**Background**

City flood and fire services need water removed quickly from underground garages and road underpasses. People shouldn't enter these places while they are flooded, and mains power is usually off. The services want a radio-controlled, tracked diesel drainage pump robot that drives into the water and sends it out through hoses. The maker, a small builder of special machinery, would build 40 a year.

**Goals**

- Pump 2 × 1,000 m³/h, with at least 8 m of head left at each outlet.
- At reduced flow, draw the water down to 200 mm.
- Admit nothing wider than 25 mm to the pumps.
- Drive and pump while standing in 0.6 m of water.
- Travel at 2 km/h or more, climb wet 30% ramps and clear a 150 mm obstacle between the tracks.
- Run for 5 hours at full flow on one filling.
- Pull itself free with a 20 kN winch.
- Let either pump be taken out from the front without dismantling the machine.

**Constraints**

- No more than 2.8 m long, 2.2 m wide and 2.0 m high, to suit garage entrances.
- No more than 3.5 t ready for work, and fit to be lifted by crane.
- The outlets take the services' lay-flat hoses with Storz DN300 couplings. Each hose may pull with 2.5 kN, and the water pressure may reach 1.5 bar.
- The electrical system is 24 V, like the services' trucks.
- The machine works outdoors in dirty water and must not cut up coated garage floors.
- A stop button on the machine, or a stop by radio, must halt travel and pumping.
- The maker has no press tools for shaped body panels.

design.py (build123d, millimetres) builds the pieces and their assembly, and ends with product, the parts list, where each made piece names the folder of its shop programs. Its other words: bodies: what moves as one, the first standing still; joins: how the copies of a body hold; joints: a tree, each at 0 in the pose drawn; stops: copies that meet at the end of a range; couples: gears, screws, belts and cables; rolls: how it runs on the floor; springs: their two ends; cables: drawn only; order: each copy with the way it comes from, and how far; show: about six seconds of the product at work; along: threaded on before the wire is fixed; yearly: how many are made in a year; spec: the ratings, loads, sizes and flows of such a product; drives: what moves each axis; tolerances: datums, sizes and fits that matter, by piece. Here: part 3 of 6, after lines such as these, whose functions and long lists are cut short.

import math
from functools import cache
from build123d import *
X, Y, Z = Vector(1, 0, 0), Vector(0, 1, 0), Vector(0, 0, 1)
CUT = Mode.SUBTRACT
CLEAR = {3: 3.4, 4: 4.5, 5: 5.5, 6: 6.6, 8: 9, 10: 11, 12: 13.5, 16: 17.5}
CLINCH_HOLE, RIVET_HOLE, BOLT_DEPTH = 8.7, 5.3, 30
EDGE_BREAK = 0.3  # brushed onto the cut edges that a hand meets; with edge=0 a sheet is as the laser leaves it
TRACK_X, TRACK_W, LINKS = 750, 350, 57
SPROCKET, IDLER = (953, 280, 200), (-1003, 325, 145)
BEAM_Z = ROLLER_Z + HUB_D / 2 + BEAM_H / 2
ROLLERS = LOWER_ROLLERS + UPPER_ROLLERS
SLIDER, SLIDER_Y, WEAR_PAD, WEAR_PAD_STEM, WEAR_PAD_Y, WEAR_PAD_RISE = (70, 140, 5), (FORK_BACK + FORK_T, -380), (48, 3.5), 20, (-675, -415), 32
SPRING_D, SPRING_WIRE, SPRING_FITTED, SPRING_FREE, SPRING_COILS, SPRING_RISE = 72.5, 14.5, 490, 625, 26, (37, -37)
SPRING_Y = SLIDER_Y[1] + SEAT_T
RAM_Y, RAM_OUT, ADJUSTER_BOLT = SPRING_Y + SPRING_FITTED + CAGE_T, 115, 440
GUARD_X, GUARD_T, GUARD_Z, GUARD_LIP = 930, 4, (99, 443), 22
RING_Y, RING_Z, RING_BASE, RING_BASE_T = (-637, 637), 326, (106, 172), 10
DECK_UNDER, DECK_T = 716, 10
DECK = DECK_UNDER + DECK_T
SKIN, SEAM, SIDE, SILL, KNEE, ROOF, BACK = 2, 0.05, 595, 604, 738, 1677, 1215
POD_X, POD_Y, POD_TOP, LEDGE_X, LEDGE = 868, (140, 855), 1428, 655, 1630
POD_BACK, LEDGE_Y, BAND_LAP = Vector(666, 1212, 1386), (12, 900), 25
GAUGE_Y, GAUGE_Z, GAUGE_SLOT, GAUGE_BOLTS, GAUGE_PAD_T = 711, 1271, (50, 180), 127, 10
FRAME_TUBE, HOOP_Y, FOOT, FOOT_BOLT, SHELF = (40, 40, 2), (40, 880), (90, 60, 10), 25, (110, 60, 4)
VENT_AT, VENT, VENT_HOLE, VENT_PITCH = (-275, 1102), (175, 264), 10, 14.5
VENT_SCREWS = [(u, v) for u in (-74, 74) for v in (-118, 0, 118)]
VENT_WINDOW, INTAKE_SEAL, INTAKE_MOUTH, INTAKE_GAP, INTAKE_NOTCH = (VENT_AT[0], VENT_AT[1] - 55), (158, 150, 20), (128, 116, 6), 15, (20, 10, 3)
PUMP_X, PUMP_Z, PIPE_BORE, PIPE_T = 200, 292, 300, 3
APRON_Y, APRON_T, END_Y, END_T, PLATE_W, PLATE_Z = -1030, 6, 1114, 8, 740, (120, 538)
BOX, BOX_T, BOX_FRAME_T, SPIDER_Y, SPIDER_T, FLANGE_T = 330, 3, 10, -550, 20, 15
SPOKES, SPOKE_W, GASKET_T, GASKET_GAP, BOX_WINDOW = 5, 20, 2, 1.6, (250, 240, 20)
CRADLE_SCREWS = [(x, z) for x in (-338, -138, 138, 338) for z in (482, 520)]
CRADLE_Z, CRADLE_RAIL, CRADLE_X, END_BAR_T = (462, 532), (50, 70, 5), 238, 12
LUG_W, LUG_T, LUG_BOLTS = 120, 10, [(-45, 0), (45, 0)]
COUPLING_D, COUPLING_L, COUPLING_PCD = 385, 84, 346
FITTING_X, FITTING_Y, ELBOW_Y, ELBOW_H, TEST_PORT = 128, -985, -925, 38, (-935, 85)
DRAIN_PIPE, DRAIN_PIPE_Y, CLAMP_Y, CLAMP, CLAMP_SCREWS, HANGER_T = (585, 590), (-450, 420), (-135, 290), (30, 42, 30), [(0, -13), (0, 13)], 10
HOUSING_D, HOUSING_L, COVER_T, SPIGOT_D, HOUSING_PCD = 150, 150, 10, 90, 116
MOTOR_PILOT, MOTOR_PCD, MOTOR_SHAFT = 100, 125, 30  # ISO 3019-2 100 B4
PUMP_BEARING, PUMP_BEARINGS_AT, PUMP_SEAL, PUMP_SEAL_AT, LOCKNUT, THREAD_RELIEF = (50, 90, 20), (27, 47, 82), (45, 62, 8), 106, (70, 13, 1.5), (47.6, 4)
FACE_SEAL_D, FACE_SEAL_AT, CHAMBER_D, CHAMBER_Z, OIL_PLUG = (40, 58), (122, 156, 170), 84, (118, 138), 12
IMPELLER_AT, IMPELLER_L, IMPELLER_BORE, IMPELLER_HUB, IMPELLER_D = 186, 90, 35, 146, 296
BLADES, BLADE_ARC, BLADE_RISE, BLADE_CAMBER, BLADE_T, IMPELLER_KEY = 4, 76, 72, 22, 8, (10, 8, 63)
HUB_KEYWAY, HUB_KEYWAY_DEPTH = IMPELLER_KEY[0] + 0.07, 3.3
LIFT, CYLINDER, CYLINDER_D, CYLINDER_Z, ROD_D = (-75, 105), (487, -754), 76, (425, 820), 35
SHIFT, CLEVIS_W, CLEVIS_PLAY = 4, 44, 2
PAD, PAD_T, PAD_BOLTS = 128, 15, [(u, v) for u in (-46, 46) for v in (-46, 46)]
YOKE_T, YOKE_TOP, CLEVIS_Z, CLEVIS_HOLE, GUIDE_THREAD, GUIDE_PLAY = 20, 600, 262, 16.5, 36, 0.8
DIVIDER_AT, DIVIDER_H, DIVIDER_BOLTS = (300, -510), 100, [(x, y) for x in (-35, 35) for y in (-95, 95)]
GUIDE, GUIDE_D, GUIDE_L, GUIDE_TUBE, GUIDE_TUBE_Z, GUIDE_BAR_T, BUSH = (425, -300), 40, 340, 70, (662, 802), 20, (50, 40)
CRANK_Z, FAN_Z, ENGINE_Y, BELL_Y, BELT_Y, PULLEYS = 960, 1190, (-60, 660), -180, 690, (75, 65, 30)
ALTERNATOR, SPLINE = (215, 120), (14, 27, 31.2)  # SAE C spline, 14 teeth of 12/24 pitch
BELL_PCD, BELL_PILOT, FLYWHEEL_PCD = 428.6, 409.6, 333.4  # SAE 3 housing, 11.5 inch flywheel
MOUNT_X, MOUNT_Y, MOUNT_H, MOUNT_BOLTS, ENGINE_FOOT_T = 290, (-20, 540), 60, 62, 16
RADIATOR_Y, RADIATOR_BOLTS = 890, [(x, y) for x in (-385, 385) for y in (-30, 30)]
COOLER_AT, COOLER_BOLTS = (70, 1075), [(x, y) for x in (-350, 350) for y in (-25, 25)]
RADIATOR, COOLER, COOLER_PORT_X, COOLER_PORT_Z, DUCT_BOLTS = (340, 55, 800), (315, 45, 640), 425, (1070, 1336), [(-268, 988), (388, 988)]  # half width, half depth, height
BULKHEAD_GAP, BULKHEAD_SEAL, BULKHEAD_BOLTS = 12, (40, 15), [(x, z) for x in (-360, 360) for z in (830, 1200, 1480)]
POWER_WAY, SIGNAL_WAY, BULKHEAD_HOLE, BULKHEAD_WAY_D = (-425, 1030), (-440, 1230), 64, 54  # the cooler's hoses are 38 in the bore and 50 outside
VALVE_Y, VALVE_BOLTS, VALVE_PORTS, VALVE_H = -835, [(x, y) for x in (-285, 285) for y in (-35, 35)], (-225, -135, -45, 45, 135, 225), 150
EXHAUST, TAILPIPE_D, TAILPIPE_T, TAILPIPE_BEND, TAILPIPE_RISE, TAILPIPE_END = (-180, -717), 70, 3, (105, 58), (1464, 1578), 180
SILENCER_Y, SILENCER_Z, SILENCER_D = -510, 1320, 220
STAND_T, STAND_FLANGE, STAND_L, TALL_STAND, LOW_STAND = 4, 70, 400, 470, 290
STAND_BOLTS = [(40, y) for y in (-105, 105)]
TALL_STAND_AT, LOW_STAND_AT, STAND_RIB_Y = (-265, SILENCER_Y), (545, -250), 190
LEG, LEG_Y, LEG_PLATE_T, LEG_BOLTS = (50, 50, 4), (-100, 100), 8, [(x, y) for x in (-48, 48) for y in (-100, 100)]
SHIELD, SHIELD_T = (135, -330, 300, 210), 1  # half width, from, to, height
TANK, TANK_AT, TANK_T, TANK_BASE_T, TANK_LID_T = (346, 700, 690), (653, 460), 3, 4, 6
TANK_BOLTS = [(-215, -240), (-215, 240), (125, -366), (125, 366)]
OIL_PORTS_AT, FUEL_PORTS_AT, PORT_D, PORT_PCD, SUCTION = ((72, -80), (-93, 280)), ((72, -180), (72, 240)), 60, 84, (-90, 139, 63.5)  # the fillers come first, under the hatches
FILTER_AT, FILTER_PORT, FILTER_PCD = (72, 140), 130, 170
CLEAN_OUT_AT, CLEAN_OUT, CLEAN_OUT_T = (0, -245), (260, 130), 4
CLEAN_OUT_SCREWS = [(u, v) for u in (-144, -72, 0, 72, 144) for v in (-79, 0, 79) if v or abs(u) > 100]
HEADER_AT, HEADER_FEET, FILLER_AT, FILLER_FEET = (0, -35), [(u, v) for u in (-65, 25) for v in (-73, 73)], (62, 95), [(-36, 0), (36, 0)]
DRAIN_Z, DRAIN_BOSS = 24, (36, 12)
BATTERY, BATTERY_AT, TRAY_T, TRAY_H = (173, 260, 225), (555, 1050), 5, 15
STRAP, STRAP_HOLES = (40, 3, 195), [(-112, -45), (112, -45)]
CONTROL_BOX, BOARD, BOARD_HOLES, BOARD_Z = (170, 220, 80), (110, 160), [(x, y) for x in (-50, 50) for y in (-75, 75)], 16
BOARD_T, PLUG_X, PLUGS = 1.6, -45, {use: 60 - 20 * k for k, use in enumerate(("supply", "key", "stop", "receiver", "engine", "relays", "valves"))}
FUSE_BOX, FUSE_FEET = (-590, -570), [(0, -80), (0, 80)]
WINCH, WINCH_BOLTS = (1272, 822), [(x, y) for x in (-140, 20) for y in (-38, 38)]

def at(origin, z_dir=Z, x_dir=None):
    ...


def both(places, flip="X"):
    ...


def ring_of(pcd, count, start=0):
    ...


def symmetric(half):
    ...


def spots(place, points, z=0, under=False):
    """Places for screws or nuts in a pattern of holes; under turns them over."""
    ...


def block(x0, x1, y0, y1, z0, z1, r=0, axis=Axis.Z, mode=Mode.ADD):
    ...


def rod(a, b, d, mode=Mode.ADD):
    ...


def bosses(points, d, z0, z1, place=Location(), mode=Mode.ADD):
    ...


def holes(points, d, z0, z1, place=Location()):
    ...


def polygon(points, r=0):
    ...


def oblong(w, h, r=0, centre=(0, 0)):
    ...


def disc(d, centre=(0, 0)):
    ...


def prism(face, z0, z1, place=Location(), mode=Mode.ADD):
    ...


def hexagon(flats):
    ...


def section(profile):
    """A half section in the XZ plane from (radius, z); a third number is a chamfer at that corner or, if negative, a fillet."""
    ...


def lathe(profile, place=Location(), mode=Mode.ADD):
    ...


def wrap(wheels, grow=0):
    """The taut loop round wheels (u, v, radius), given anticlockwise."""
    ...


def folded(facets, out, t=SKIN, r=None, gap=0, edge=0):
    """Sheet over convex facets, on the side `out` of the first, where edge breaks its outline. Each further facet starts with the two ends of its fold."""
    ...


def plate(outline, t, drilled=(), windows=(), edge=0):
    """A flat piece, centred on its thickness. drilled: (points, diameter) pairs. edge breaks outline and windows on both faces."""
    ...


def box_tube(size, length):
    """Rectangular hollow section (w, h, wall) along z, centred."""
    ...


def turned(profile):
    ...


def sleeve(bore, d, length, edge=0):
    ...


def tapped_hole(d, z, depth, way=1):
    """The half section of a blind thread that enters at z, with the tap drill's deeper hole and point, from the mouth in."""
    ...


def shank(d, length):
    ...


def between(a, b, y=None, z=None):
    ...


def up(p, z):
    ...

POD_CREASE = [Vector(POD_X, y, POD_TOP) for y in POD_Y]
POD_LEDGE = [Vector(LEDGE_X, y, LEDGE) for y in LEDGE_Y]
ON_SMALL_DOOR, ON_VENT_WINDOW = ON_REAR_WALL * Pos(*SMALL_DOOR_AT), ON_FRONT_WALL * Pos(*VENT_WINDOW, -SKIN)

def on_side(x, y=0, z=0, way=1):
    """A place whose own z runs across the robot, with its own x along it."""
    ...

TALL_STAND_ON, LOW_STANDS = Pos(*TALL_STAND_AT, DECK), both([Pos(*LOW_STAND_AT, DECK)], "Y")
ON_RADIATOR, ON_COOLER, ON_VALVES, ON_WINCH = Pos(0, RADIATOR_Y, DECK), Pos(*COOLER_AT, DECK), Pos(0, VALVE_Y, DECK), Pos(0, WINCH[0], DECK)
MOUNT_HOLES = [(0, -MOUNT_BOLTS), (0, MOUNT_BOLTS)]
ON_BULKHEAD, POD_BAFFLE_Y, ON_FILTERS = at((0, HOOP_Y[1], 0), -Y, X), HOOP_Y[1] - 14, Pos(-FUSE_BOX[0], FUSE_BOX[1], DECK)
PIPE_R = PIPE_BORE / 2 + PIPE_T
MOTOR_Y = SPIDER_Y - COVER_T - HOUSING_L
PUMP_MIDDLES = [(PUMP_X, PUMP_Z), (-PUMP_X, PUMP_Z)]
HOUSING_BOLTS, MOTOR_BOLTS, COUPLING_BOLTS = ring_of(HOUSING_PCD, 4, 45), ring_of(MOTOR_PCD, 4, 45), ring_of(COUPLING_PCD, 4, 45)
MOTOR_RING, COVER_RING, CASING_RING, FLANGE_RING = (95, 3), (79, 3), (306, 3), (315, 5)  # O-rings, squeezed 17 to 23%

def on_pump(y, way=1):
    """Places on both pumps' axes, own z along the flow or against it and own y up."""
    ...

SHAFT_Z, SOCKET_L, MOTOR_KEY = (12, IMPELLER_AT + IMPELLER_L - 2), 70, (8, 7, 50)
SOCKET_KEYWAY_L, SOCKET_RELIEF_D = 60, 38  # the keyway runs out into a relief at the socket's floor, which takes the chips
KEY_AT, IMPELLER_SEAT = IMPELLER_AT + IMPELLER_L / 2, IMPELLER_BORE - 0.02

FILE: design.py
def make_pump_shaft():
    (z0, z1), r, (first, second, third), w = SHAFT_Z, PUMP_BEARING[0] / 2, PUMP_BEARINGS_AT, PUMP_BEARING[2]
    relief = [(r, first - THREAD_RELIEF[1]), (THREAD_RELIEF[0] / 2, first - THREAD_RELIEF[1]), (THREAD_RELIEF[0] / 2, first), (r, first)]
    outside = [(r, z0, 1), *relief, (r, second + w), (29, second + w, 0.5), (29, third, 0.5), (r, third), (r, third + w + 2, 1), (PUMP_SEAL[0] / 2, third + w + 2),
               (PUMP_SEAL[0] / 2, FACE_SEAL_AT[0], 1), (FACE_SEAL_D[0] / 2, FACE_SEAL_AT[0]), (FACE_SEAL_D[0] / 2, IMPELLER_AT, 0.5), (IMPELLER_SEAT / 2, IMPELLER_AT), (IMPELLER_SEAT / 2, z1, 1)]
    floor, run_out = z0 + SOCKET_L, z0 + SOCKET_KEYWAY_L
    socket = [(0, floor), (SOCKET_RELIEF_D / 2, floor), (SOCKET_RELIEF_D / 2, run_out), (MOTOR_SHAFT / 2, run_out), (MOTOR_SHAFT / 2, z0, 0.5)]
    with BuildPart() as part:
        revolve(section([*outside, *tapped_hole(12, z1, BOLT_DEPTH, -1), *socket]), Axis.Z)
        block(0, MOTOR_SHAFT / 2 + 3.3, -MOTOR_KEY[0] / 2, MOTOR_KEY[0] / 2, z0, run_out, mode=CUT)
        with BuildSketch(Plane.YZ.offset(IMPELLER_BORE / 2 - 5)):
            with Locations((0, KEY_AT)):
                SlotOverall(IMPELLER_KEY[2], IMPELLER_KEY[0], rotation=90)
        extrude(amount=8, mode=CUT)
    return part.part


def make_impeller_key():
    with BuildPart() as part:
        with BuildSketch(Plane.YZ.offset(IMPELLER_BORE / 2 - 5)):
            with Locations((0, KEY_AT)):
                SlotOverall(IMPELLER_KEY[2] - 0.1, IMPELLER_KEY[0], rotation=90)
        extrude(amount=IMPELLER_KEY[1])
    return part.part


def make_locknut():
    d, height, _ = LOCKNUT
    with BuildPart() as part:
        add(sleeve(PUMP_BEARING[0], d, height))
        lathe([(30.5, height), (d / 2, height), (d / 2, height - 3)], mode=CUT)
        prism([oblong(6, 6, 0, slot) for slot in ring_of(d, 4)], 0, height, mode=CUT)
    return part.part


def make_bearing_spacer():
    return sleeve(80, PUMP_BEARING[1] - 0.2, PUMP_BEARINGS_AT[2] - PUMP_BEARINGS_AT[1] - PUMP_BEARING[2], 0.5)


def make_thrust_ring():
    return sleeve(80, PUMP_BEARING[1] - 0.2, PUMP_BEARINGS_AT[0] - 9.2, 0.5)


def make_seal_seat():
    # Seat and head grip by a rubber cup and a rubber bellows, which are drawn as part of them
    return sleeve(FACE_SEAL_D[0] + 2, FACE_SEAL_D[1], FACE_SEAL_AT[2] - FACE_SEAL_AT[1], 0.5)


def make_seal_head():
    r, length = FACE_SEAL_D[0] / 2, FACE_SEAL_AT[1] - FACE_SEAL_AT[0]
    return turned([(r, 0), (r + 6, 0), (r + 6, 4), (r + 4, 4), (r + 4, length - 12), (r + 6, length - 10), (r + 6, length), (r, length)])


def helicoid(r0, r1, arc, faces):
    """A solid of radial sections along the blade's cambered line; faces gives each section's lower and upper z from the line's z."""
    turns = [arc * (k / 8 - 0.5) for k in range(9)]
    limits = [faces(IMPELLER_L / 2 + 3 + BLADE_RISE * a / BLADE_ARC + BLADE_CAMBER * ((a / BLADE_ARC) ** 2 - 0.25), a) for a in turns]
    return Solid.make_loft([Rot(0, 0, a) * Wire.make_polygon([(r0, 0, z0), (r1, 0, z0), (r1, 0, z1), (r0, 0, z1)]) for a, (z0, z1) in zip(turns, limits)])


IMPELLER_SHELL = [(30, 0), (30, IMPELLER_L - 12, -5), (IMPELLER_HUB / 2 - 8, IMPELLER_L - 12, -5), (IMPELLER_HUB / 2 - 8, 7), (IMPELLER_HUB / 2, 7), (IMPELLER_HUB / 2, IMPELLER_L, -4)]


def impeller_blades(tip):
    thick = lambda a: BLADE_T / 2 * (1 - 0.55 * (2 * a / BLADE_ARC) ** 2)
    blade = helicoid(IMPELLER_HUB / 2 - 4, tip / 2 + 3, BLADE_ARC, lambda z, a: (z - thick(a), z + thick(a))) & Solid.make_cylinder(tip / 2, IMPELLER_L)
    return [Rot(0, 0, 360 * k / BLADES) * blade.solid() for k in range(BLADES)]


def make_impeller():
    # The wax die rounds the blades' roots; they are drawn sharp
    with BuildPart() as part:
        revolve(section([(IMPELLER_BORE / 2, 0, 0.5), *IMPELLER_SHELL, (IMPELLER_BORE / 2, IMPELLER_L, 0.5)]), Axis.Z)
        add(impeller_blades(IMPELLER_D))
        block(0, IMPELLER_BORE / 2 + HUB_KEYWAY_DEPTH, -HUB_KEYWAY / 2, HUB_KEYWAY / 2, 0, IMPELLER_L, mode=CUT)
    return part.part


def make_pump_motor():
    pilot, groove = MOTOR_PILOT / 2 - 0.02, MOTOR_RING[0] / 2
    with BuildPart() as part:
        lathe([(0, -190), (52, -190, 6), (52, -16), (HOUSING_D / 2, -16), (HOUSING_D / 2, 0), (pilot, 0), (pilot, 3), (groove, 3), (groove, 7), (pilot, 7), (pilot, 9, 0.5),
               (MOTOR_SHAFT / 2 + 0.03, 9), (MOTOR_SHAFT / 2 + 0.03, -60), (42, -60), (42, -170), (0, -170)])
        block(-48, 48, -32, 32, -235, -190, 8)
        holes(MOTOR_BOLTS, CLEAR[10], -16, 0)
    return part.part


def make_pump_motor_shaft():
    with BuildPart() as part:
        lathe([(0, -169.9), (41, -169.9), (41, -60.1), (MOTOR_SHAFT / 2 - 0.01, -60.1), (MOTOR_SHAFT / 2 - 0.01, SHAFT_Z[0] + SOCKET_L - 10, 1), (0, SHAFT_Z[0] + SOCKET_L - 10)])
        block(0, MOTOR_SHAFT / 2 + 3, -MOTOR_KEY[0] / 2, MOTOR_KEY[0] / 2, SHAFT_Z[0] + 5, SHAFT_Z[0] + 5 + MOTOR_KEY[2])
    return part.part


def make_bulkhead_union():
    with BuildPart() as part:
        lathe([(0, -30), (15, -30), (15, 0), (15, 14), (12, 14), (12, 105), (0, 105)])
        prism(hexagon(36), 0, 14)
        prism(hexagon(38), 62, 86)
    return part.part


def make_drain_elbow():
    with BuildPart() as part:
        shank(16, 20)
        prism(hexagon(24), 0, 9)
        bosses([(0, 0)], 16, 9, ELBOW_H)
        block(-10, 10, -10, 10, ELBOW_H - 10, ELBOW_H + 10, 4, Axis.X)
        rod((0, 0, ELBOW_H), (0, 30, ELBOW_H), 15)
        prism(hexagon(21), 16, 30, at((0, 0, ELBOW_H), Y, X))
    return part.part


def make_blanking_plug():
    with BuildPart() as part:
        shank(16, 14)
        lathe([(0, 0), (17, 0), (17, 4, 1), (0, 4)])
        prism(hexagon(8), -2, 4, mode=CUT)
    return part.part


def make_pipe_clamp():
    w, h, t = CLAMP
    with BuildPart() as part:
        prism(oblong(w, h, 6), 0, t)
        rod((-w, 0, t / 2), (w, 0, t / 2), 15, CUT)
        holes(CLAMP_SCREWS, CLEAR[6], 0, t)
    return part.part


def make_clamp_hanger():
    low, high = -CLAMP[1] / 2 - 4, DECK_UNDER - 20 - DRAIN_PIPE[1]
    return plate(oblong(CLAMP[0], high - low, 3, (0, (low + high) / 2)), HANGER_T, [(CLAMP_SCREWS, 6)])


def make_storz_coupling():
    """Storz DN300, three lugs."""
    r, bore, ring = COUPLING_D / 2, PIPE_BORE / 2 - 5, sum(FLANGE_RING) / 2
    groove = [(ring - 3.25, 0), (ring - 3.25, 4), (ring + 3.25, 4), (ring + 3.25, 0)]
    with BuildPart() as part:
        lathe([(bore, 0), *groove, (r - 5, 0), (r - 5, 18), (bore + 22, 22), (bore + 22, 36), (r, 42), (r, COUPLING_L - 12, 3), (r - 12, COUPLING_L - 12), (r - 12, COUPLING_L - 26),
               (bore + 14, COUPLING_L - 26), (bore + 14, COUPLING_L - 14), (bore + 8, COUPLING_L - 14), (bore + 8, COUPLING_L - 22), (bore, COUPLING_L - 22)])
        lug = section([(bore + 15, COUPLING_L - 27), (bore + 23, COUPLING_L - 27), (bore + 23, COUPLING_L - 8), (r - 14, COUPLING_L - 8), (r - 14, COUPLING_L), (bore + 15, COUPLING_L)])
        ramp = section([(r - 21, COUPLING_L - 19), (r - 11, COUPLING_L - 19), (r - 11, COUPLING_L - 12), (r - 21, COUPLING_L - 12)])
        add([Rot(0, 0, 120 * k + start) * Solid.revolve(face, arc, Axis.Z) for k in range(3) for face, start, arc in ((lug, 80, 20), (ramp, 115, 65))])
        holes(COUPLING_BOLTS, 10, 0, 23)
    return part.part


def make_storz_gasket():
    return sleeve(PIPE_BORE - 10, PIPE_BORE + 6, 9)


def make_cradle_rail():
    return box_tube(CRADLE_RAIL, END_Y - APRON_Y - 2 * (END_BAR_T + LUG_T))


def make_rail_lug():
    return plate(oblong(LUG_W, CRADLE_RAIL[1] + 4, 4), LUG_T, [([*LUG_BOLTS, (0, 0)], CLEAR[10])])


def make_end_bar():
    return plate(oblong(PLATE_W - 20, CRADLE_Z[1] - CRADLE_Z[0] + 8, 4, (0, sum(CRADLE_Z) / 2 + 1)), END_BAR_T,
                 [(CRADLE_SCREWS + [(s * CRADLE_X + u, sum(CRADLE_Z) / 2) for s in (1, -1) for u, _ in LUG_BOLTS], 10)])


def make_lift_yoke(edge=EDGE_BREAK):
    inner, x = PUMP_X + BOX / 2 + 6, CYLINDER[0]
    near, far = CRADLE_X - CRADLE_RAIL[0] / 2 - 0.2, CRADLE_X + CRADLE_RAIL[0] / 2 + 0.2
    under = [(near, CRADLE_Z[0] + 4), (near, CRADLE_Z[1]), (far, CRADLE_Z[1]), (far, CRADLE_Z[0] + 4), (inner, CRADLE_Z[0] + 4)]
    leg = [(inner, CLEVIS_Z - 40), (x + 22, CLEVIS_Z - 40), (x + 22, CLEVIS_Z + 20), (x - 30, CLEVIS_Z + 20), (x - 46, CLEVIS_Z + 45), (x - 46, CRADLE_Z[1]), (x - 90, YOKE_TOP)]
    return plate(polygon(symmetric(under + leg), 3), YOKE_T, [([(x, CLEVIS_Z), (-x, CLEVIS_Z)], CLEVIS_HOLE)], edge=edge)


def make_pipe_saddle(edge=EDGE_BREAK):
    with BuildPart() as part:
        with BuildSketch(Plane.XY.offset(-YOKE_T / 2)):
            add(polygon(symmetric([(PUMP_X, PLATE_Z[0]), (PUMP_X, CLEVIS_Z + 20)])))
            with Locations(*PUMP_MIDDLES):
                Circle(PIPE_R + 0.04, mode=CUT)
        extrude(amount=YOKE_T)
        if edge:
            chamfer(part.edges().filter_by(Axis.X) + part.edges().filter_by(Axis.Y), edge)
        holes([(0, CLEVIS_Z)], CLEVIS_HOLE, -YOKE_T, YOKE_T)
    return part.part


def make_guide_bar():
    return plate(oblong(2 * GUIDE[0] + 58, 90, 10), GUIDE_BAR_T, [([(GUIDE[0], 0), (-GUIDE[0], 0)], 14 + 2 * SHIFT)])


def make_guide_rod():
    return turned([*tapped_hole(16, 0, GUIDE_THREAD)[::-1], ((GUIDE_D - GUIDE_PLAY) / 2, 0, 1), ((GUIDE_D - GUIDE_PLAY) / 2, GUIDE_L, 2), (0, GUIDE_L)])


def make_guide_tube():
    (d, depth), length = BUSH, GUIDE_TUBE_Z[1] - GUIDE_TUBE_Z[0]
    return turned([(23, depth), (d / 2, depth), (d / 2, 0, 0.8), (GUIDE_TUBE / 2, 0, 1), (GUIDE_TUBE / 2, length, 1), (d / 2, length, 0.8), (d / 2, length - depth), (23, length - depth)])


def make_guide_bush():
    return sleeve(GUIDE_D, BUSH[0] + 0.05, BUSH[1], 0.5)


PISTON_Z, PISTON_H = CYLINDER_Z[0] - DECK + 40 - LIFT[0], 40


def make_lift_cylinder():
    """Barrel with its flange on z = 0 and its load-holding valve."""
    z0, z1, r = CYLINDER_Z[0] - DECK, CYLINDER_Z[1] - DECK, CYLINDER_D / 2
    floor, top = PISTON_Z + LIFT[0], PISTON_Z + PISTON_H + LIFT[1]
    with BuildPart() as part:
        lathe([(ROD_D / 2 + 0.03, z0), (r, z0, 3), (r, z1, 3), (0, z1), (0, top), (31.5, top), (31.5, floor), (ROD_D / 2 + 0.03, floor)])
        prism(oblong(PAD, PAD, 10), 0, 16)
        block(-22, 22, 30, 80, 30, 85)
        holes(PAD_BOLTS, 12 + 2 * SHIFT, 0, 16)
    return part.part


def make_lift_rod():
    eye = CLEVIS_Z - DECK
    with BuildPart() as part:
        lathe([(0, eye + 40), (ROD_D / 2, eye + 40), (ROD_D / 2, PISTON_Z), (31.47, PISTON_Z), (31.47, PISTON_Z + PISTON_H), (0, PISTON_Z + PISTON_H)])
        block(-20, 20, -CLEVIS_W / 2, CLEVIS_W / 2, eye - 22, eye + 46, 10, Axis.Y)
        block(-21, 21, -(YOKE_T + CLEVIS_PLAY) / 2, (YOKE_T + CLEVIS_PLAY) / 2, eye - 23, eye + 24, mode=CUT)
        rod((0, -CLEVIS_W, eye), (0, CLEVIS_W, eye), 16.2, CUT)
    return part.part


# ---------------------------------------------------------------- power unit

ENGINE_FEET = [(s * MOUNT_X, y) for s in (1, -1) for y in MOUNT_Y]
ENGINE_FOOT_Z = DECK + MOUNT_H - CRANK_Z
BELL_BOLTS, FLYWHEEL_BOLTS, FLYWHEEL_Y = ring_of(BELL_PCD, 12, 15), ring_of(FLYWHEEL_PCD, 8, 22.5), -110
TURBO, AIR_INLET, CHARGE_PIPE = (-225, 150, 360), (-150, 400, 585), (310, 490)
BELT_PULLEYS = [(0, 0, PULLEYS[0]), (*ALTERNATOR, PULLEYS[2]), (0, FAN_Z - CRANK_Z, PULLEYS[1])]
on_crank = lambda y, way=1: at((0, y, 0), Y * way, X)


def duct(d, *corners):
    for a, b in zip(corners, corners[1:]):
        rod(a, b, d)
    for x, y, z in corners[1:-1]:
        block(*(middle + s * (d / 2 + 1) for middle in (x, y, z) for s in (-1, 1)), d / 4, Axis.Y)


def make_engine():
    """Four cylinders, about the crank's axis. Exhaust and turbocharger lie on the right; aftercooler, fuel pump and alternator on the left."""
    y0, y1 = ENGINE_Y
    with BuildPart() as part:
        block(-165, 165, y0, y1, -90, 110, 25, Axis.Y)
        block(-120, 120, y0 + 10, y1, 110, 380, 10, Axis.Y)
        block(-95, 95, y0 + 30, y1 - 30, 380, 450, 25)
        block(-130, 130, y0 + 80, y1 - 100, -215, -90, 30)
        rod((0, BELL_Y, 0), (0, y0, 0), 452)
        rod((0, BELL_Y, 0), (0, y0 - 8, 0), BELL_PILOT, CUT)
        for x, y in ENGINE_FEET:
            block(min(x, 0) - 35 * (x < 0), max(x, 0) + 35 * (x > 0), y - 35, y + 35, ENGINE_FOOT_Z, ENGINE_FOOT_Z + ENGINE_FOOT_T)
            block(*sorted((x * 0.42, x * 0.75)), y - 10, y + 10, ENGINE_FOOT_Z, 0)
        for k in range(4):
            rod((-175, 60 + 160 * k, 290), (170, 60 + 160 * k, 290), 50)
        rod((-180, 20, 290), (-180, 580, 290), 64)
        block(160, 240, 20, 580, 255, 345, 20, Axis.Y)
        rod(TURBO, Vector(TURBO) + Y * 70, 150)
        rod(Vector(TURBO) + Y * 70, Vector(TURBO) + Y * 130, 80)
        rod(Vector(TURBO) + Y * 130, Vector(TURBO) + Y * 190, 160)
        duct(70, Vector(TURBO) + Y * 180, (TURBO[0], AIR_INLET[1], TURBO[2]), (TURBO[0], *AIR_INLET[1:]), AIR_INLET)
        duct(54, (TURBO[0], CHARGE_PIPE[0], TURBO[2] + 50), (TURBO[0], *CHARGE_PIPE), (200, *CHARGE_PIPE), (200, CHARGE_PIPE[0], 330))
        bosses([ALTERNATOR], 140, -y1, -480, Plane.XZ.location)
        block(100, 170, 520, 620, 80, 150)
        holes([ALTERNATOR], 20.06, -y1, 70 - y1, Plane.XZ.location)
        holes([ALTERNATOR], 90, 20 - y1, 120 - y1, Plane.XZ.location)
        rod((-205, y0 + 5, 40), (-205, 220, 40), 110)
        block(160, 215, 40, 120, 0, 80, 10, Axis.X)
        block(118, 200, 140, 370, 120, 230, 10, Axis.X)
        block(-190, -160, 330, 560, -40, 80, 10, Axis.X)
        rod((40, 480, 450), (40, 480, 475), 60)
        rod((0, y0 - 10, 0), (0, y1, 0), 70.06, CUT)
        rod((0, y1 - 70, FAN_Z - CRANK_Z), (0, y1, FAN_Z - CRANK_Z), 30.06, CUT)
        rod((0, y1 - 70, FAN_Z - CRANK_Z), (0, y1 - 50, FAN_Z - CRANK_Z), 44, CUT)
        holes(ENGINE_FEET, CLEAR[12], ENGINE_FOOT_Z, ENGINE_FOOT_Z + ENGINE_FOOT_T)
        holes(BELL_BOLTS, 10, 0, 25, on_crank(BELL_Y))
    return part.part


def pulley(r, z):
    return [(r + 6, z - 14), (r + 6, z - 9), (r, z - 9), (r, z + 9), (r + 6, z + 9), (r + 6, z + 14)]


def make_crankshaft():
    """With flywheel and pulley."""
    y0, y1 = ENGINE_Y
    with BuildPart() as part:
        lathe([(0, FLYWHEEL_Y), (190, FLYWHEEL_Y), (190, y0 - 12), (45, y0 - 12), (45, y0 - 8.1), (35, y0 - 8.1), (35, y1 + 0.1), (45, y1 + 0.1), (45, BELT_Y - 14),
               *pulley(PULLEYS[0], BELT_Y), (0, BELT_Y + 14)], on_crank(0))
        holes(FLYWHEEL_BOLTS, 10, 0, 25, on_crank(FLYWHEEL_Y))
    return part.part


def make_cooling_fan():
    """It draws air in at the rear, through oil cooler and radiator."""
    y1 = ENGINE_Y[1]
    with BuildPart() as part:
        lathe([(0, y1 - 69.9), (21, y1 - 69.9), (21, y1 - 50.1), (15, y1 - 50.1), (15, BELT_Y - 14), *pulley(PULLEYS[1], BELT_Y), (35, BELT_Y + 14), (35, 760), (80, 760), (80, 815), (0, 815)])
        blade = polygon([(70, -36), (255, -62), (268, 0), (255, 62), (70, 36)], 12)
        for k in range(7):
            prism(blade, -2, 2, Rot(0, 0, 360 * k / 7) * Pos(0, 0, 788) * Rot(28, 0, 0))
    return part.part


def make_alternator_rotor():
    y1 = ENGINE_Y[1]
    return turned([(0, y1 - 119.9), (44, y1 - 119.9), (44, y1 - 20.1), (10, y1 - 20.1), (10, BELT_Y - 14), *pulley(PULLEYS[2], BELT_Y), (0, BELT_Y + 14)])


def make_fan_belt():
    with BuildPart() as part:
        prism(Face(wrap(BELT_PULLEYS, 5), [wrap(BELT_PULLEYS)]), -8, 8)
    return part.part


def make_engine_mount():
    with BuildPart() as part:
        prism(oblong(70, 2 * MOUNT_BOLTS + 32, 15), 0, 4)
        lathe([(0, 4), (46, 4), (44, 30), (34, MOUNT_H), (0, MOUNT_H)])
        holes(MOUNT_HOLES, CLEAR[10], 0, 4)
        holes([(0, 0)], 12, MOUNT_H - 25, MOUNT_H)
    return part.part


def spline(play=0):
    """Over 48 of length its flanks see 45 MPa at the engine's peak. They are drawn straight"""
    teeth, minor, major = SPLINE
    corners = [ring_of(d + play, teeth, share * 360 / teeth) for d, share in ((minor, -0.35), (major, -0.15), (major, 0.15), (minor, 0.35))]
    return polygon([point for tooth in zip(*corners) for point in tooth])


def make_flexible_coupling():
    with BuildPart() as part:
        lathe([(0, 0), (176, 0), (176, 10), (110, 10), (100, 36), (45, 36), (45, 58), (0, 58)])
        prism(spline(0.1), 0, 58, mode=CUT)
        holes(FLYWHEEL_BOLTS, CLEAR[10], 0, 10)
    return part.part

OIL_PUMPS = [(30, 240, 100), (255, 440, 92), (455, 550, 62)]  # from, to, half size


def make_oil_pump():
    """Two piston pumps and a gear pump on an SAE 3 plate; z runs forward from the bell housing."""
    with BuildPart() as part:
        lathe([(0, -6), (BELL_PILOT / 2 - 0.05, -6, 1), (BELL_PILOT / 2 - 0.05, 0), (226, 0), (226, 14), (60, 14), (60, 460), (0, 460)])
        for z0, z1, h in OIL_PUMPS:
            block(-h, h, -h, h, z0, z1, 24)
            rod((-h - 20, 0, z1 - 45), (h + 20, 0, z1 - 45), 64)
        for z0, z1, h in OIL_PUMPS[:2]:
            block(-30, 30, h, h + 45, z0 + 30, z1 - 40)
        holes([(0, 0)], 32.06, -6, 500)
        holes([(0, 0)], 90, 60, 180)
        holes(BELL_BOLTS, CLEAR[10], -6, 14)
    return part.part


def make_oil_pump_shaft():
    with BuildPart() as part:
        lathe([(0, -10), (15.99, -10), (15.99, 60.1), (44, 60.1), (44, 179.9), (15.99, 179.9), (15.99, 495), (0, 495)])
        prism(spline(), -60, -10)
    return part.part


def core(x, y, z0, z1, pitch):
    """A cooler's core between two header tanks, its rear face ribbed."""
    block(-x + 15, x - 15, -y + 8, y - 8, z0 + 40, z1 - 40)
    add([Solid.make_box(2 * x - 30, 8, pitch * 0.45, Plane((15 - x, y - 8, z))) for z in range(int(z0) + 70, int(z1) - 70, pitch)])
    for z in (z0, z1 - 60):
        block(-x, x, -y, y, z, z + 60, 12, Axis.X)
    for side in (-x, x - 15):
        block(side, side + 15, -y, y, z0 + 40, z1 - 40)


def make_radiator():
    (x, y, top), fan, flange = RADIATOR, FAN_Z - DECK, HOOP_Y[1] - RADIATOR_Y
    with BuildPart() as part:
        core(x, y, 4, top, 48)
        block(-410, 410, -50, 50, 0, 6)
        block(-x - 32, x + 32, flange, flange + 10, 6, top + 25)
        block(-310, 310, -125, -45, fan - 300, fan + 290, 40, Axis.Y)
        rod((0, -126, fan), (0, -48, fan), 560, CUT)
        holes(RADIATOR_BOLTS, CLEAR[10], 0, 6)
        holes(BULKHEAD_BOLTS, 8, -10, 0, ON_RADIATOR.inverse() * ON_BULKHEAD)
    return part.part


def make_oil_cooler():
    (x, y, top), port = COOLER, COOLER_PORT_X - COOLER_AT[0]
    with BuildPart() as part:
        core(x, y, 4, top, 24)
        block(-372, 372, -44, 44, 0, 6)
        for z in COOLER_PORT_Z:
            block(x - 5, port + 24, -12, 12, z - DECK - 24, z - DECK + 24, 10, Axis.Y)
        holes(COOLER_BOLTS, CLEAR[10], 0, 6)
    return part.part


def make_cooler_duct():
    """It stands on the deck, from the radiator's rear face to the oil cooler."""
    near, far, top = RADIATOR_Y + RADIATOR[1] + 2, COOLER_AT[1] - COOLER[1] - 2, COOLER[2] - 20
    sides = {s: [Vector(near_x, near, 0), Vector(COOLER_AT[0] + s * (COOLER[0] - 8), far, 0)] for s, near_x in ((1, RADIATOR[0] - 8), (-1, COOLER_AT[0] - COOLER[0] + 8))}
    walls = [[up(a, top), up(b, top), b, a] for a, b in sides.values()]
    feet = [[a, b, b + X * s * 48, a + X * s * 58] for s, (a, b) in sides.items()]
    with BuildPart() as part:
        add(folded([[up(p, top) for p in (*sides[1], *sides[-1][::-1])], *walls, *feet], Z))
        holes(DUCT_BOLTS, CLEAR[8], -1, SKIN)
    return part.part


def bulkhead_outline(gap):
    """The inside of the hoop, less a gap at the posts and the bar."""
    return polygon(symmetric([(SIDE - FRAME_TUBE[0] - gap, z) for z in (DECK + 1, ROOF - FRAME_TUBE[1] - gap)]))


BULKHEAD_WAYS = [POWER_WAY, SIGNAL_WAY, *((COOLER_PORT_X, z) for z in COOLER_PORT_Z)]


def make_bulkhead():
    notch = polygon(symmetric([(413, DECK), (413, DECK + 8), (RADIATOR[0] + 3, DECK + 8), (RADIATOR[0] + 3, DECK + RADIATOR[2] + 3)]))
    return plate((bulkhead_outline(BULKHEAD_GAP) - notch).face(), SKIN, [(BULKHEAD_BOLTS, CLEAR[8]), (BULKHEAD_WAYS, BULKHEAD_HOLE)])


def make_bulkhead_seal():
    return plate((bulkhead_outline(-1) - bulkhead_outline(BULKHEAD_SEAL[0] - 1)).face(), BULKHEAD_SEAL[1])


def make_pod_baffle():
    """It closes the pod beside the rear hoop."""
    y = POD_BAFFLE_Y + SKIN / 2
    eave, crease = between(POD_CREASE[1], POD_BACK, y=y), between(POD_CREASE[1], POD_LEDGE[1], y=y)
    return plate(polygon([(SIDE, DECK + FOOT[2] + 1), (eave.X, DECK + FOOT[2] + 1), (eave.X, eave.Z - 1), (crease.X, crease.Z - 0.5), (LEDGE_X, LEDGE - 0.5),
                          (SIDE + 3, LEDGE - 0.5), (SIDE + 3, LEDGE - 2 * BAND_LAP), (SIDE, LEDGE - 2 * BAND_LAP)]), SKIN)


def make_header_tank():
    """Its cap is the highest point of the coolant, under the right hatch."""
    with BuildPart() as part:
        block(-115, 75, -60, 60, 0, 160, 18, Axis.Y)
        block(-80, 40, -85, 85, 0, 5, 8)
        bosses([(42, 0)], 48, 150, 184)
        holes(HEADER_FEET, CLEAR[6], 0, 5)
    return part.part


def make_oil_filler():
    """The engine's remote filler neck and dipstick."""
    with BuildPart() as part:
        block(-45, 45, -30, 30, 0, 5, 8)
        lathe([(0, 5), (12, 5), (12, 45), (22, 50), (22, 105), (27, 105), (27, 125, 3), (0, 125)])
        block(-10, 10, 0, 46, 60, 90, 4)
        bosses([(0, 38)], 12, 90, 135)
        holes(FILLER_FEET, CLEAR[6], 0, 5)
    return part.part


def make_filter_head():
    """The engine's oil and fuel filter, behind the left door."""
    with BuildPart() as part:
        block(-55, 30, -92, 92, 0, 4, 8)
        block(-70, -52, -60, 60, 0, 300)
        block(-70, 40, -66, 66, 270, 310, 8)
        bosses([(0, -34), (0, 34)], 64, 110, 270)
        holes(FUSE_FEET, CLEAR[6], 0, 4)
    return part.part


def make_valve_bank():
    """Sections for left track, left pump, lift, a capped spare, right pump and right track. Each pump section has a piston pump of its own, each track a half of the gear pump."""
    with BuildPart() as part:
        block(-305, 305, -52, 52, 0, 8)
        block(-268, 268, -45, 45, 8, VALVE_H - 15)
        for x in VALVE_PORTS:
            block(x - 40, x + 40, -55, 55, 8, VALVE_H, 5)
            rod((x, -105, 45), (x, 100, 45), 44)
            prism(hexagon(34), VALVE_H, VALVE_H + 18, Pos(x, 25))
            prism(hexagon(34), VALVE_H, VALVE_H + 18, Pos(x, -25))
        holes(VALVE_BOLTS, CLEAR[10], 0, 8)
    return part.part


def make_flow_divider():
    with BuildPart() as part:
        block(-50, 50, -110, 110, 0, 8, 6)
        block(-40, 40, -80, 80, 8, DIVIDER_H, 6)
        holes(DIVIDER_BOLTS, CLEAR[10], 0, 8)
    return part.part


def stand(height, drilled):
    """A channel on its lower flange; its web lies at x = 0 and its flanges reach to +x."""
    t, y = STAND_T, STAND_L / 2
    flange = lambda z, w: [(t, -y, z), (t, y, z), (w, y, z), (w, -y, z)]
    with BuildPart() as part:
        add(folded([[(t, -y, t), (t, y, t), (t, y, height - t), (t, -y, height - t)], flange(t, STAND_FLANGE), flange(height - t, 2.6 * STAND_FLANGE)], -X, t))
        prism(oblong(STAND_L - 160, height - 130, 30, (0, height / 2)), -1, 5, Plane.YZ.location, CUT)
        holes(STAND_BOLTS, CLEAR[10], -1, t)
        holes(STAND_BOLTS, 24, height - t, height)
        for points, d in drilled:
            holes(points, d, height - t, height)
    return part.part


CAN_AT, CLEANER_AT = (EXHAUST[0] - TALL_STAND_AT[0], 0), (75, 0)
CAN_FEET = [(u, v) for u in (-45, 45) for v in (-150, 150)]
CONTROL_AT, CONTROL_FEET = (98, -50), [(u, v) for u in (-60, 60) for v in (-122, 122)]
RADIO_AT, RADIO_FEET = (118, 140), [(-50, 0), (50, 0)]
shifted = lambda points, by: [(u + by[0], v + by[1]) for u, v in points]


def make_silencer_stand():
    """The table on two legs. At 3 g sideways they see 20 MPa."""
    vents = [(0, y) for y in LEG_Y]
    return plate(oblong(185, 340, 10, (59, 0)), LEG_PLATE_T, [(shifted(CAN_FEET, CAN_AT) + vents, CLEAR[8]), (LEG_BOLTS[2:], 24)])


def make_stand_leg():
    return box_tube(LEG, TALL_STAND - SHIELD_T - 2 * LEG_PLATE_T)


def make_stand_foot():
    return plate(oblong(130, 280, 10), LEG_PLATE_T, [(LEG_BOLTS, CLEAR[10])])


def make_heat_shield():
    """A trough round the silencer, which keeps its heat from the hoses and their spray from it."""
    x, y0, y1, h = SHIELD
    with BuildPart() as part:
        add(folded([[(x, y0, 0), (x, y1, 0), (-x, y1, 0), (-x, y0, 0)], *([(u, y0 + 3, 0), (u, y1, 0), (u, y1, h), (u, y0 + 3, h)] for u in (x, -x)),
                    [(x - 3, y0, 0), (3 - x, y0, 0), (3 - x, y0, h / 2), (x - 3, y0, h / 2)]], -Z, SHIELD_T, 2))
        holes(CAN_FEET, CLEAR[8], -SHIELD_T, 0)
    return part.part


def make_stand_rib():
    t, top = STAND_T, LOW_STAND - STAND_T
    return plate(polygon([(t + 8, t), (STAND_FLANGE - 6, t), (2 * STAND_FLANGE, top), (t + 8, top), (t, top - 8), (t, t + 8)]), t)


def make_air_cleaner_stand():
    return stand(LOW_STAND, [(shifted(CAN_FEET, CLEANER_AT), CLEAR[8])])


def make_control_stand():
    return stand(LOW_STAND, [(shifted(CONTROL_FEET, CONTROL_AT) + shifted(RADIO_FEET, RADIO_AT), CLINCH_HOLE)])


def canister(length):
    z = SILENCER_Z - DECK - TALL_STAND
    lathe([(0, -length / 2), (SILENCER_D / 2, -length / 2, -20), (SILENCER_D / 2, length / 2, -20), (0, length / 2)], at((0, 0, z), Y))
    for v in (-150, 150):
        block(-60, 60, v - 15, v + 15, 0, 10)
        block(-22, 22, v - 15, v + 15, 10, 30)
        rod((0, v - 15, z), (0, v + 15, z), SILENCER_D + 4)
    return z


def make_silencer():
    y, top = EXHAUST[1] - SILENCER_Y, TAILPIPE_RISE[0] - DECK - TALL_STAND
    with BuildPart() as part:
        z = canister(560)
        rod((0, y, z), (0, y, top), TAILPIPE_D)
        rod((0, y, z), (0, y, top), TAILPIPE_D - 6, CUT)
        rod((TURBO[0] - EXHAUST[0], 270, z), (TURBO[0] - EXHAUST[0], 320, z), 70)
        holes(CAN_FEET, 8, 0, 10)
    return part.part


def make_air_cleaner():
    """Its mouth meets a foam seal round the left door's vent, so it breathes outside air."""
    mouth = (LOW_STANDS[0] * Pos(*CLEANER_AT, LOW_STAND)).inverse() * ON_VENT_WINDOW * Pos(0, 0, -INTAKE_GAP)
    with BuildPart() as part:
        z = canister(380)
        prism(oblong(*INTAKE_SEAL[:2], 8), -40, 0, mouth)
        bosses([(-20, 25)], 84, -165, -30, mouth)
        prism(oblong(*INTAKE_MOUTH), -34, 0, mouth, CUT)
        rod((0, 85, z), (-135, 85, z), 76)
        holes(CAN_FEET, 8, 0, 10)
    return part.part


def make_intake_seal():
    """Closed-cell nitrile foam, as is the bulkhead's seal. A hand squeezes it with 60 N at the latch. Four notches clear the vent's nuts."""
    w, h, t = INTAKE_SEAL
    notches = [oblong(*INTAKE_NOTCH, (math.copysign(w / 2, u), v + VENT_AT[1] - VENT_WINDOW[1])) for u, v in VENT_SCREWS if v <= 0]
    return plate(oblong(w, h, 8).cut(*notches).face(), t, windows=[oblong(*INTAKE_MOUTH)])


def make_tailpipe():
    r, turn = TAILPIPE_BEND
    with BuildPart() as part:
        with BuildLine(Plane.XZ) as path:
            stem = Line((0, 0), (0, TAILPIPE_RISE[1] - TAILPIPE_RISE[0]))
            bend = JernArc(stem @ 1, stem % 1, r, turn)
            tip = Line(bend @ 1, bend @ 1 + (bend % 1) * TAILPIPE_END)
        with BuildSketch():
            Circle(TAILPIPE_D / 2)
            Circle(TAILPIPE_D / 2 - TAILPIPE_T, mode=CUT)
        sweep(path=path.line)
        split(bisect_by=Plane(origin=(tailpipe_mouth(), 0, 0), z_dir=X))
    return part.part


def tailpipe_mouth():
    """The x of the upright cut that lets no rain in."""
    r, turn = TAILPIPE_BEND[0], math.radians(TAILPIPE_BEND[1])
    return round(-r * (1 - math.cos(turn)) - TAILPIPE_END * math.sin(turn) + TAILPIPE_D / 2 * math.cos(turn) + 2)


def make_exhaust_clamp():
    with BuildPart() as part:
        add(sleeve(TAILPIPE_D, TAILPIPE_D + 5, 50))
        for z in (12, 38):
            rod((-TAILPIPE_D / 2 - 6.5, -22, z), (-TAILPIPE_D / 2 - 6.5, 22, z), 11)
    return part.part


def tank_wall(drilled=(), d=0):
    """A long wall with the holes given, and an end wall with its drain."""
    x, y, z0, z1 = TANK[0] / 2 - TANK_T, TANK[1] / 2 - TANK_T, TANK_BASE_T, TANK_BASE_T + TANK[2]
    with BuildPart() as part:
        add(folded([[(x, y, z0), (x, y, z1), (x, -y, z1), (x, -y, z0)], [(x, y, z0), (x, y, z1), (-x, y, z1), (-x, y, z0)]], X, TANK_T))
        rod((0, y - 1, DRAIN_Z), (0, y + 5, DRAIN_Z), 13, CUT)
        if drilled:
            holes(drilled, d, x - 1, x + 5, Plane.YZ.location)
    return part.part


def make_outer_tank_wall():
    return tank_wall([(GAUGE_Y - TANK_AT[1], GAUGE_Z - DECK + s * GAUGE_BOLTS / 2) for s in (1, -1)], 13)


def make_inner_tank_wall():
    return tank_wall([(-SUCTION[0], SUCTION[1])], SUCTION[2] - 6)


def make_fuel_tank_wall():
    return tank_wall()


def make_drain_boss():
    return plate(disc(DRAIN_BOSS[0]), DRAIN_BOSS[1], [([(0, 0)], 12)])


def make_tank_base():
    return plate(oblong(TANK[0] + 66, TANK[1] + 64, 10, (-27, 0)), TANK_BASE_T, [(TANK_BOLTS, CLEAR[10])])


OIL_PORT_SCREWS, FUEL_PORT_SCREWS = ([p for port in ports for p in shifted(ring_of(PORT_PCD, 3), port)] for ports in (OIL_PORTS_AT, FUEL_PORTS_AT))
FUEL_PORT_SCREWS += shifted(HEADER_FEET, HEADER_AT) + shifted(FILLER_FEET, FILLER_AT)
FILTER_BOLTS = ring_of(FILTER_PCD, 4, 45)


def make_tank_lid():
    return plate(oblong(TANK[0] + 10, TANK[1] + 10, 8), TANK_LID_T, [(FUEL_PORTS_AT, PORT_D), (FUEL_PORT_SCREWS, 6)])


def make_oil_tank_lid():
    drilled = [(OIL_PORTS_AT, PORT_D), (OIL_PORT_SCREWS + shifted(CLEAN_OUT_SCREWS, CLEAN_OUT_AT), 6), ([FILTER_AT], FILTER_PORT), (shifted(FILTER_BOLTS, FILTER_AT), 8)]
    return plate(oblong(TANK[0] + 10, TANK[1] + 10, 8), TANK_LID_T, drilled, [oblong(*CLEAN_OUT, 25, CLEAN_OUT_AT)])


def make_tank_cover():
    return plate(oblong(CLEAN_OUT[0] + 52, CLEAN_OUT[1] + 52, 12), CLEAN_OUT_T, [(CLEAN_OUT_SCREWS, CLEAR[6])])


def make_cover_gasket():
    return plate(oblong(CLEAN_OUT[0] + 52, CLEAN_OUT[1] + 52, 12), GASKET_T, [(CLEAN_OUT_SCREWS, CLEAR[6])], [oblong(*CLEAN_OUT, 25)])


def make_return_filter():
    """Its element, 95 across, lifts out through the hatch."""
    bowl = FILTER_PORT / 2 - 1
    with BuildPart() as part:
        lathe([(0, -420), (24, -420), (24, -300), (bowl, -300, 8), (bowl, 0), (68, 0), (68, 54, 6), (54, 54), (54, 66, 3), (0, 66)])
        prism(oblong(150, 150, 18), 0, 12)
        rod((0, 0, 36), (-90, 0, 36), 46)
        prism(hexagon(32), 66, 78)
        holes(FILTER_BOLTS, CLEAR[8], 0, 12)
    return part.part


def make_tank_baffle():
    return plate(polygon(symmetric([(TANK[0] / 2 - TANK_T - 50, 0), (TANK[0] / 2 - TANK_T - 0.2, 50), (TANK[0] / 2 - TANK_T - 0.2, 450)])), TANK_T, [([(0, 120), (0, 300)], 80)])


def make_gauge_pad():
    return plate(oblong(36, GAUGE_BOLTS + 40, 8), GAUGE_PAD_T, [([(0, s * GAUGE_BOLTS / 2) for s in (1, -1)], 10)])


def make_suction_stub():
    """For a 2.5 inch suction hose to SAE 100R4."""
    return sleeve(SUCTION[2] - 6, SUCTION[2], 50)


def make_sight_gauge():
    with BuildPart() as part:
        block(-16, 16, -GAUGE_BOLTS / 2 - 18, GAUGE_BOLTS / 2 + 18, 0, 12, 8)
        rod((0, -48, 10), (0, 48, 10), 16, CUT)
        holes([(0, s * GAUGE_BOLTS / 2) for s in (1, -1)], 10.5, 0, 12)
    return part.part


def make_gauge_glass():
    with BuildPart() as part:
        rod((0, -48, 10), (0, 48, 10), 16)
    return part.part


def make_gauge_bolt():
    """Hollow: the oil reaches the glass through it."""
    with BuildPart() as part:
        prism(hexagon(17), 0, 5)
        shank(10, GAUGE_PAD_T + 12)
        holes([(0, 0)], 5, -GAUGE_PAD_T - 12, -3)
        rod((0, -6, -6), (0, 6, -6), 3, CUT)
    return part.part


def tank_fitting(height, depth):
    with BuildPart() as part:
        lathe([(0, -depth), (PORT_D / 2 - 2, -depth), (PORT_D / 2 - 2, 0), (52, 0), (52, 5), (30, 5), (30, height - 24), (34, height - 24), (34, height, 4), (0, height)])
        holes(ring_of(PORT_PCD, 3), CLEAR[6], 0, 5)
    return part.part


# ---------------------------------------------------------------- electrics and winch

def make_battery():
    (w, l, h), (wide, _, top), y = BATTERY, STRAP, STRAP_HOLES[0][1]
    with BuildPart() as part:
        block(-w / 2, w / 2, -l / 2, l / 2, TRAY_T, top, 6, Axis.Y)
        for y0, y1 in ((-l / 2, y - wide / 2 - 1), (y + wide / 2 + 1, l / 2)):
            block(10 - w / 2, w / 2 - 10, y0, y1, top, h - 20, 6)
        bosses([(45, -100), (45, 100)], 18, h - 20, h)
    return part.part


def make_battery_tray():
    x, y, strap_y, notch = BATTERY[0] / 2, BATTERY[1] / 2, STRAP_HOLES[0][1], STRAP[0] / 2 + 3
    with BuildPart() as part:
        block(-x - TRAY_T, x + TRAY_T, -y - TRAY_T, y + TRAY_T, 0, TRAY_H, TRAY_T)
        block(-x, x, -y, y, TRAY_T, TRAY_H, mode=CUT)
        for side in (1, -1):
            block(*sorted((side * x, side * (x + TRAY_T))), strap_y - notch, strap_y + notch, 0, TRAY_H, mode=CUT)
    return part.part


def make_battery_strap():
    (wide, t, top), (bolt, y), x = STRAP, STRAP_HOLES[1], BATTERY[0] / 2 + 1
    across_strap = lambda a, b: [(u, y + s * wide / 2, z) for (u, z), s in ((a, -1), (a, 1), (b, 1), (b, -1))]
    legs = [across_strap((s * x, top), (s * x, 0)) for s in (1, -1)] + [across_strap((s * x, 0), (s * (bolt + 13), 0)) for s in (1, -1)]
    with BuildPart() as part:
        add(folded([across_strap((-x, top), (x, top)), *legs], Z, t))
        holes(STRAP_HOLES, CLEAR[8], -1, t)
    return part.part


def make_terminal_fuse():
    with BuildPart() as part:
        block(-15, 15, -15, 45, 0, 30, 5)
        holes([(0, 0)], 18, 0, 20)
    return part.part


LID_SCREWS = [(u * (CONTROL_BOX[0] / 2 - 10), v * (CONTROL_BOX[1] / 2 - 10)) for u in (-1, 1) for v in (-1, 1)]
GLANDS = {use: (-y, 56) for use, y in PLUGS.items() if use != "valves"}
VALVE_CABLE_D, VALVE_GLAND = 9, (68, 60)  # 14 cores of 0.5 mm2; their M16 gland stands off the row to let a spanner in


def make_control_box():
    w, l, h = CONTROL_BOX
    with BuildPart() as part:
        prism(oblong(w, l, 8), 0, h)
        prism(oblong(w - 20, l + 44, 6), 0, 4)
        prism(oblong(w - 8, l - 8, 4), 4, h, mode=CUT)
        bosses(LID_SCREWS, 16, 4, h)
        bosses(BOARD_HOLES, 7, 4, BOARD_Z)
        holes(LID_SCREWS, 4, h - 14, h)
        holes(BOARD_HOLES, 3, BOARD_Z - 9, BOARD_Z)
        holes(CONTROL_FEET, CLEAR[6], 0, 4)
        holes(GLANDS.values(), 12, w / 2 - 5, w / 2 + 1, at((0, 0, 0), -X, -Y))
        holes([VALVE_GLAND], 16, w / 2 - 5, w / 2 + 1, at((0, 0, 0), -X, -Y))
    return part.part


def make_control_lid():
    return plate(oblong(*CONTROL_BOX[:2], 8), 4, [(LID_SCREWS, CLEAR[4])])


def make_gland():
    with BuildPart() as part:
        lathe([(4, -8), (6, -8), (6, 5.5), (8.35, 5.5), (8.35, 16), (6, 22), (4, 22)])
        prism(Face(hexagon(15).outer_wire(), [disc(10).outer_wire()]), 0, 3.5)
    return part.part


def make_valve_gland():
    with BuildPart() as part:
        lathe([(5, -8), (8, -8), (8, 5.5), (10.6, 5.5), (10.6, 19), (7.6, 25), (5, 25)])
        prism(Face(hexagon(19).outer_wire(), [disc(12).outer_wire()]), 0, 3.5)
    return part.part


def make_controller_board():
    with BuildPart() as part:
        prism(oblong(*BOARD), 0, BOARD_T)
        holes(BOARD_HOLES, 3.2, 0, BOARD_T)
    return part.part


def make_radio_receiver():
    with BuildPart() as part:
        block(-60, 60, -20, 20, 0, 4, 5)
        block(-40, 40, -45, 45, 0, 55, 8)
        rod((-20, 25, 55), (-20, 25, 70), 12)
        holes(RADIO_FEET, CLEAR[6], 0, 4)
    return part.part


def make_aerial():
    return turned([(0, -16), (8, -16), (8, 0), (45, 0), (40, 32, -14), (0, 32)])


def make_fuse_box():
    with BuildPart() as part:
        block(-30, 30, -92, 92, 0, 4, 8)
        block(-50, 50, -66, 66, 0, 130, 8)
        rod((-50, 0, 85), (-62, 0, 85), 50)
        block(-80, -62, -28, 28, 79, 91)
        holes(FUSE_FEET, CLEAR[6], 0, 4)
    return part.part


def make_winch():
    """Motor on the left, planetary gearbox on the right, about the foot of its frame."""
    z = WINCH[1] - DECK
    axis = at((0, 0, z), X, Y)
    with BuildPart() as part:
        for x in (-140, 20):
            block(x - 14, x + 14, -56, 56, 0, z + 68, 12, Axis.X)
        lathe([(0, 34), (60, 34), (60, 60), (56, 60), (56, 170), (61, 172), (61, 205, 10), (0, 205)], axis)
        holes(ring_of(126, 14), 10, 174, 205, axis)
        bosses(ring_of(84, 2, 90), 10, 205, 209, axis)
        for y in (-40, 40):
            rod((-158, y, z + 56), (38, y, z + 56), 11)
        bosses([(120, 0), (95, 0)], 12, z + 50, z + 68)
        lathe([(0, -235), (40, -235), (62, -222), (62, -154), (0, -154)], axis)
        rod((205, 0, z), (232, 0, z), 12)
        rod((-195, 0, z + 55), (-195, 0, z + 88), 16)
        rod((-180, 0, z + 82), (-240, 0, z + 82), 11)
        rod((-170, 0, z), (40, 0, z), 30.06, CUT)
        holes(WINCH_BOLTS, 10, 0, 22)
    return part.part


def make_winch_drum():
    """With its rope wound on."""
    turns = [(r, -118 + 7.4 * k + dz) for k in range(15) for r, dz in ((50, 0), (53, 2.4), (53, 5))]
    return turned([(0, -165), (15, -165), (15, -125.9), (59, -125.9), (59, -120), (50, -120), *turns, (50, -7), (50, 0), (59, 0), (59, 5.9), (15, 5.9), (15, 38), (0, 38)])


# ---------------------------------------------------------------- where every copy stands; left-hand copies come first

def ends(axes, z):
    """Two places on each axis, z from its middle and facing outward."""
    return [axis * turn * Pos(0, 0, z) for axis in axes for turn in (Location(), Rot(180, 0, 0))]


def lifted(places, z):
    return [place * Pos(0, 0, z) for place in places]


def patterns(places, points, z=0, under=False):
    return [spot for place in places for spot in spots(place, points, z, under)]


def facing_front(x, y, z):
    return at((x, y, z), -Y, X)


HERE = [Location()]
AXLES = both([on_side(TRACK_X, y, z) for y, z, _ in ROLLERS])
IDLERS = both([on_side(TRACK_X, *IDLER[:2])])
DRIVES = both([on_side(TRACK_X, *SPROCKET[:2])], "Y")
CROSS_BOLTS, RAMS = both([on_side(TRACK_X, ADJUSTER_BOLT, BEAM_Z)]), both([at((TRACK_X, RAM_Y, BEAM_Z), Y, X)], "Y")
SLIDERS = both([facing_front(TRACK_X, sum(SLIDER_Y) / 2, BEAM_Z)])
SPRING_SEATS = both([at((TRACK_X, SPRING_Y, BEAM_Z + v), Y, X) for v in SPRING_RISE])
RINGS = both([on_side(GUARD_X, y, RING_Z) for y in RING_Y])
PUMPS, IMPELLERS = on_pump(MOTOR_Y), on_pump(MOTOR_Y + IMPELLER_AT)
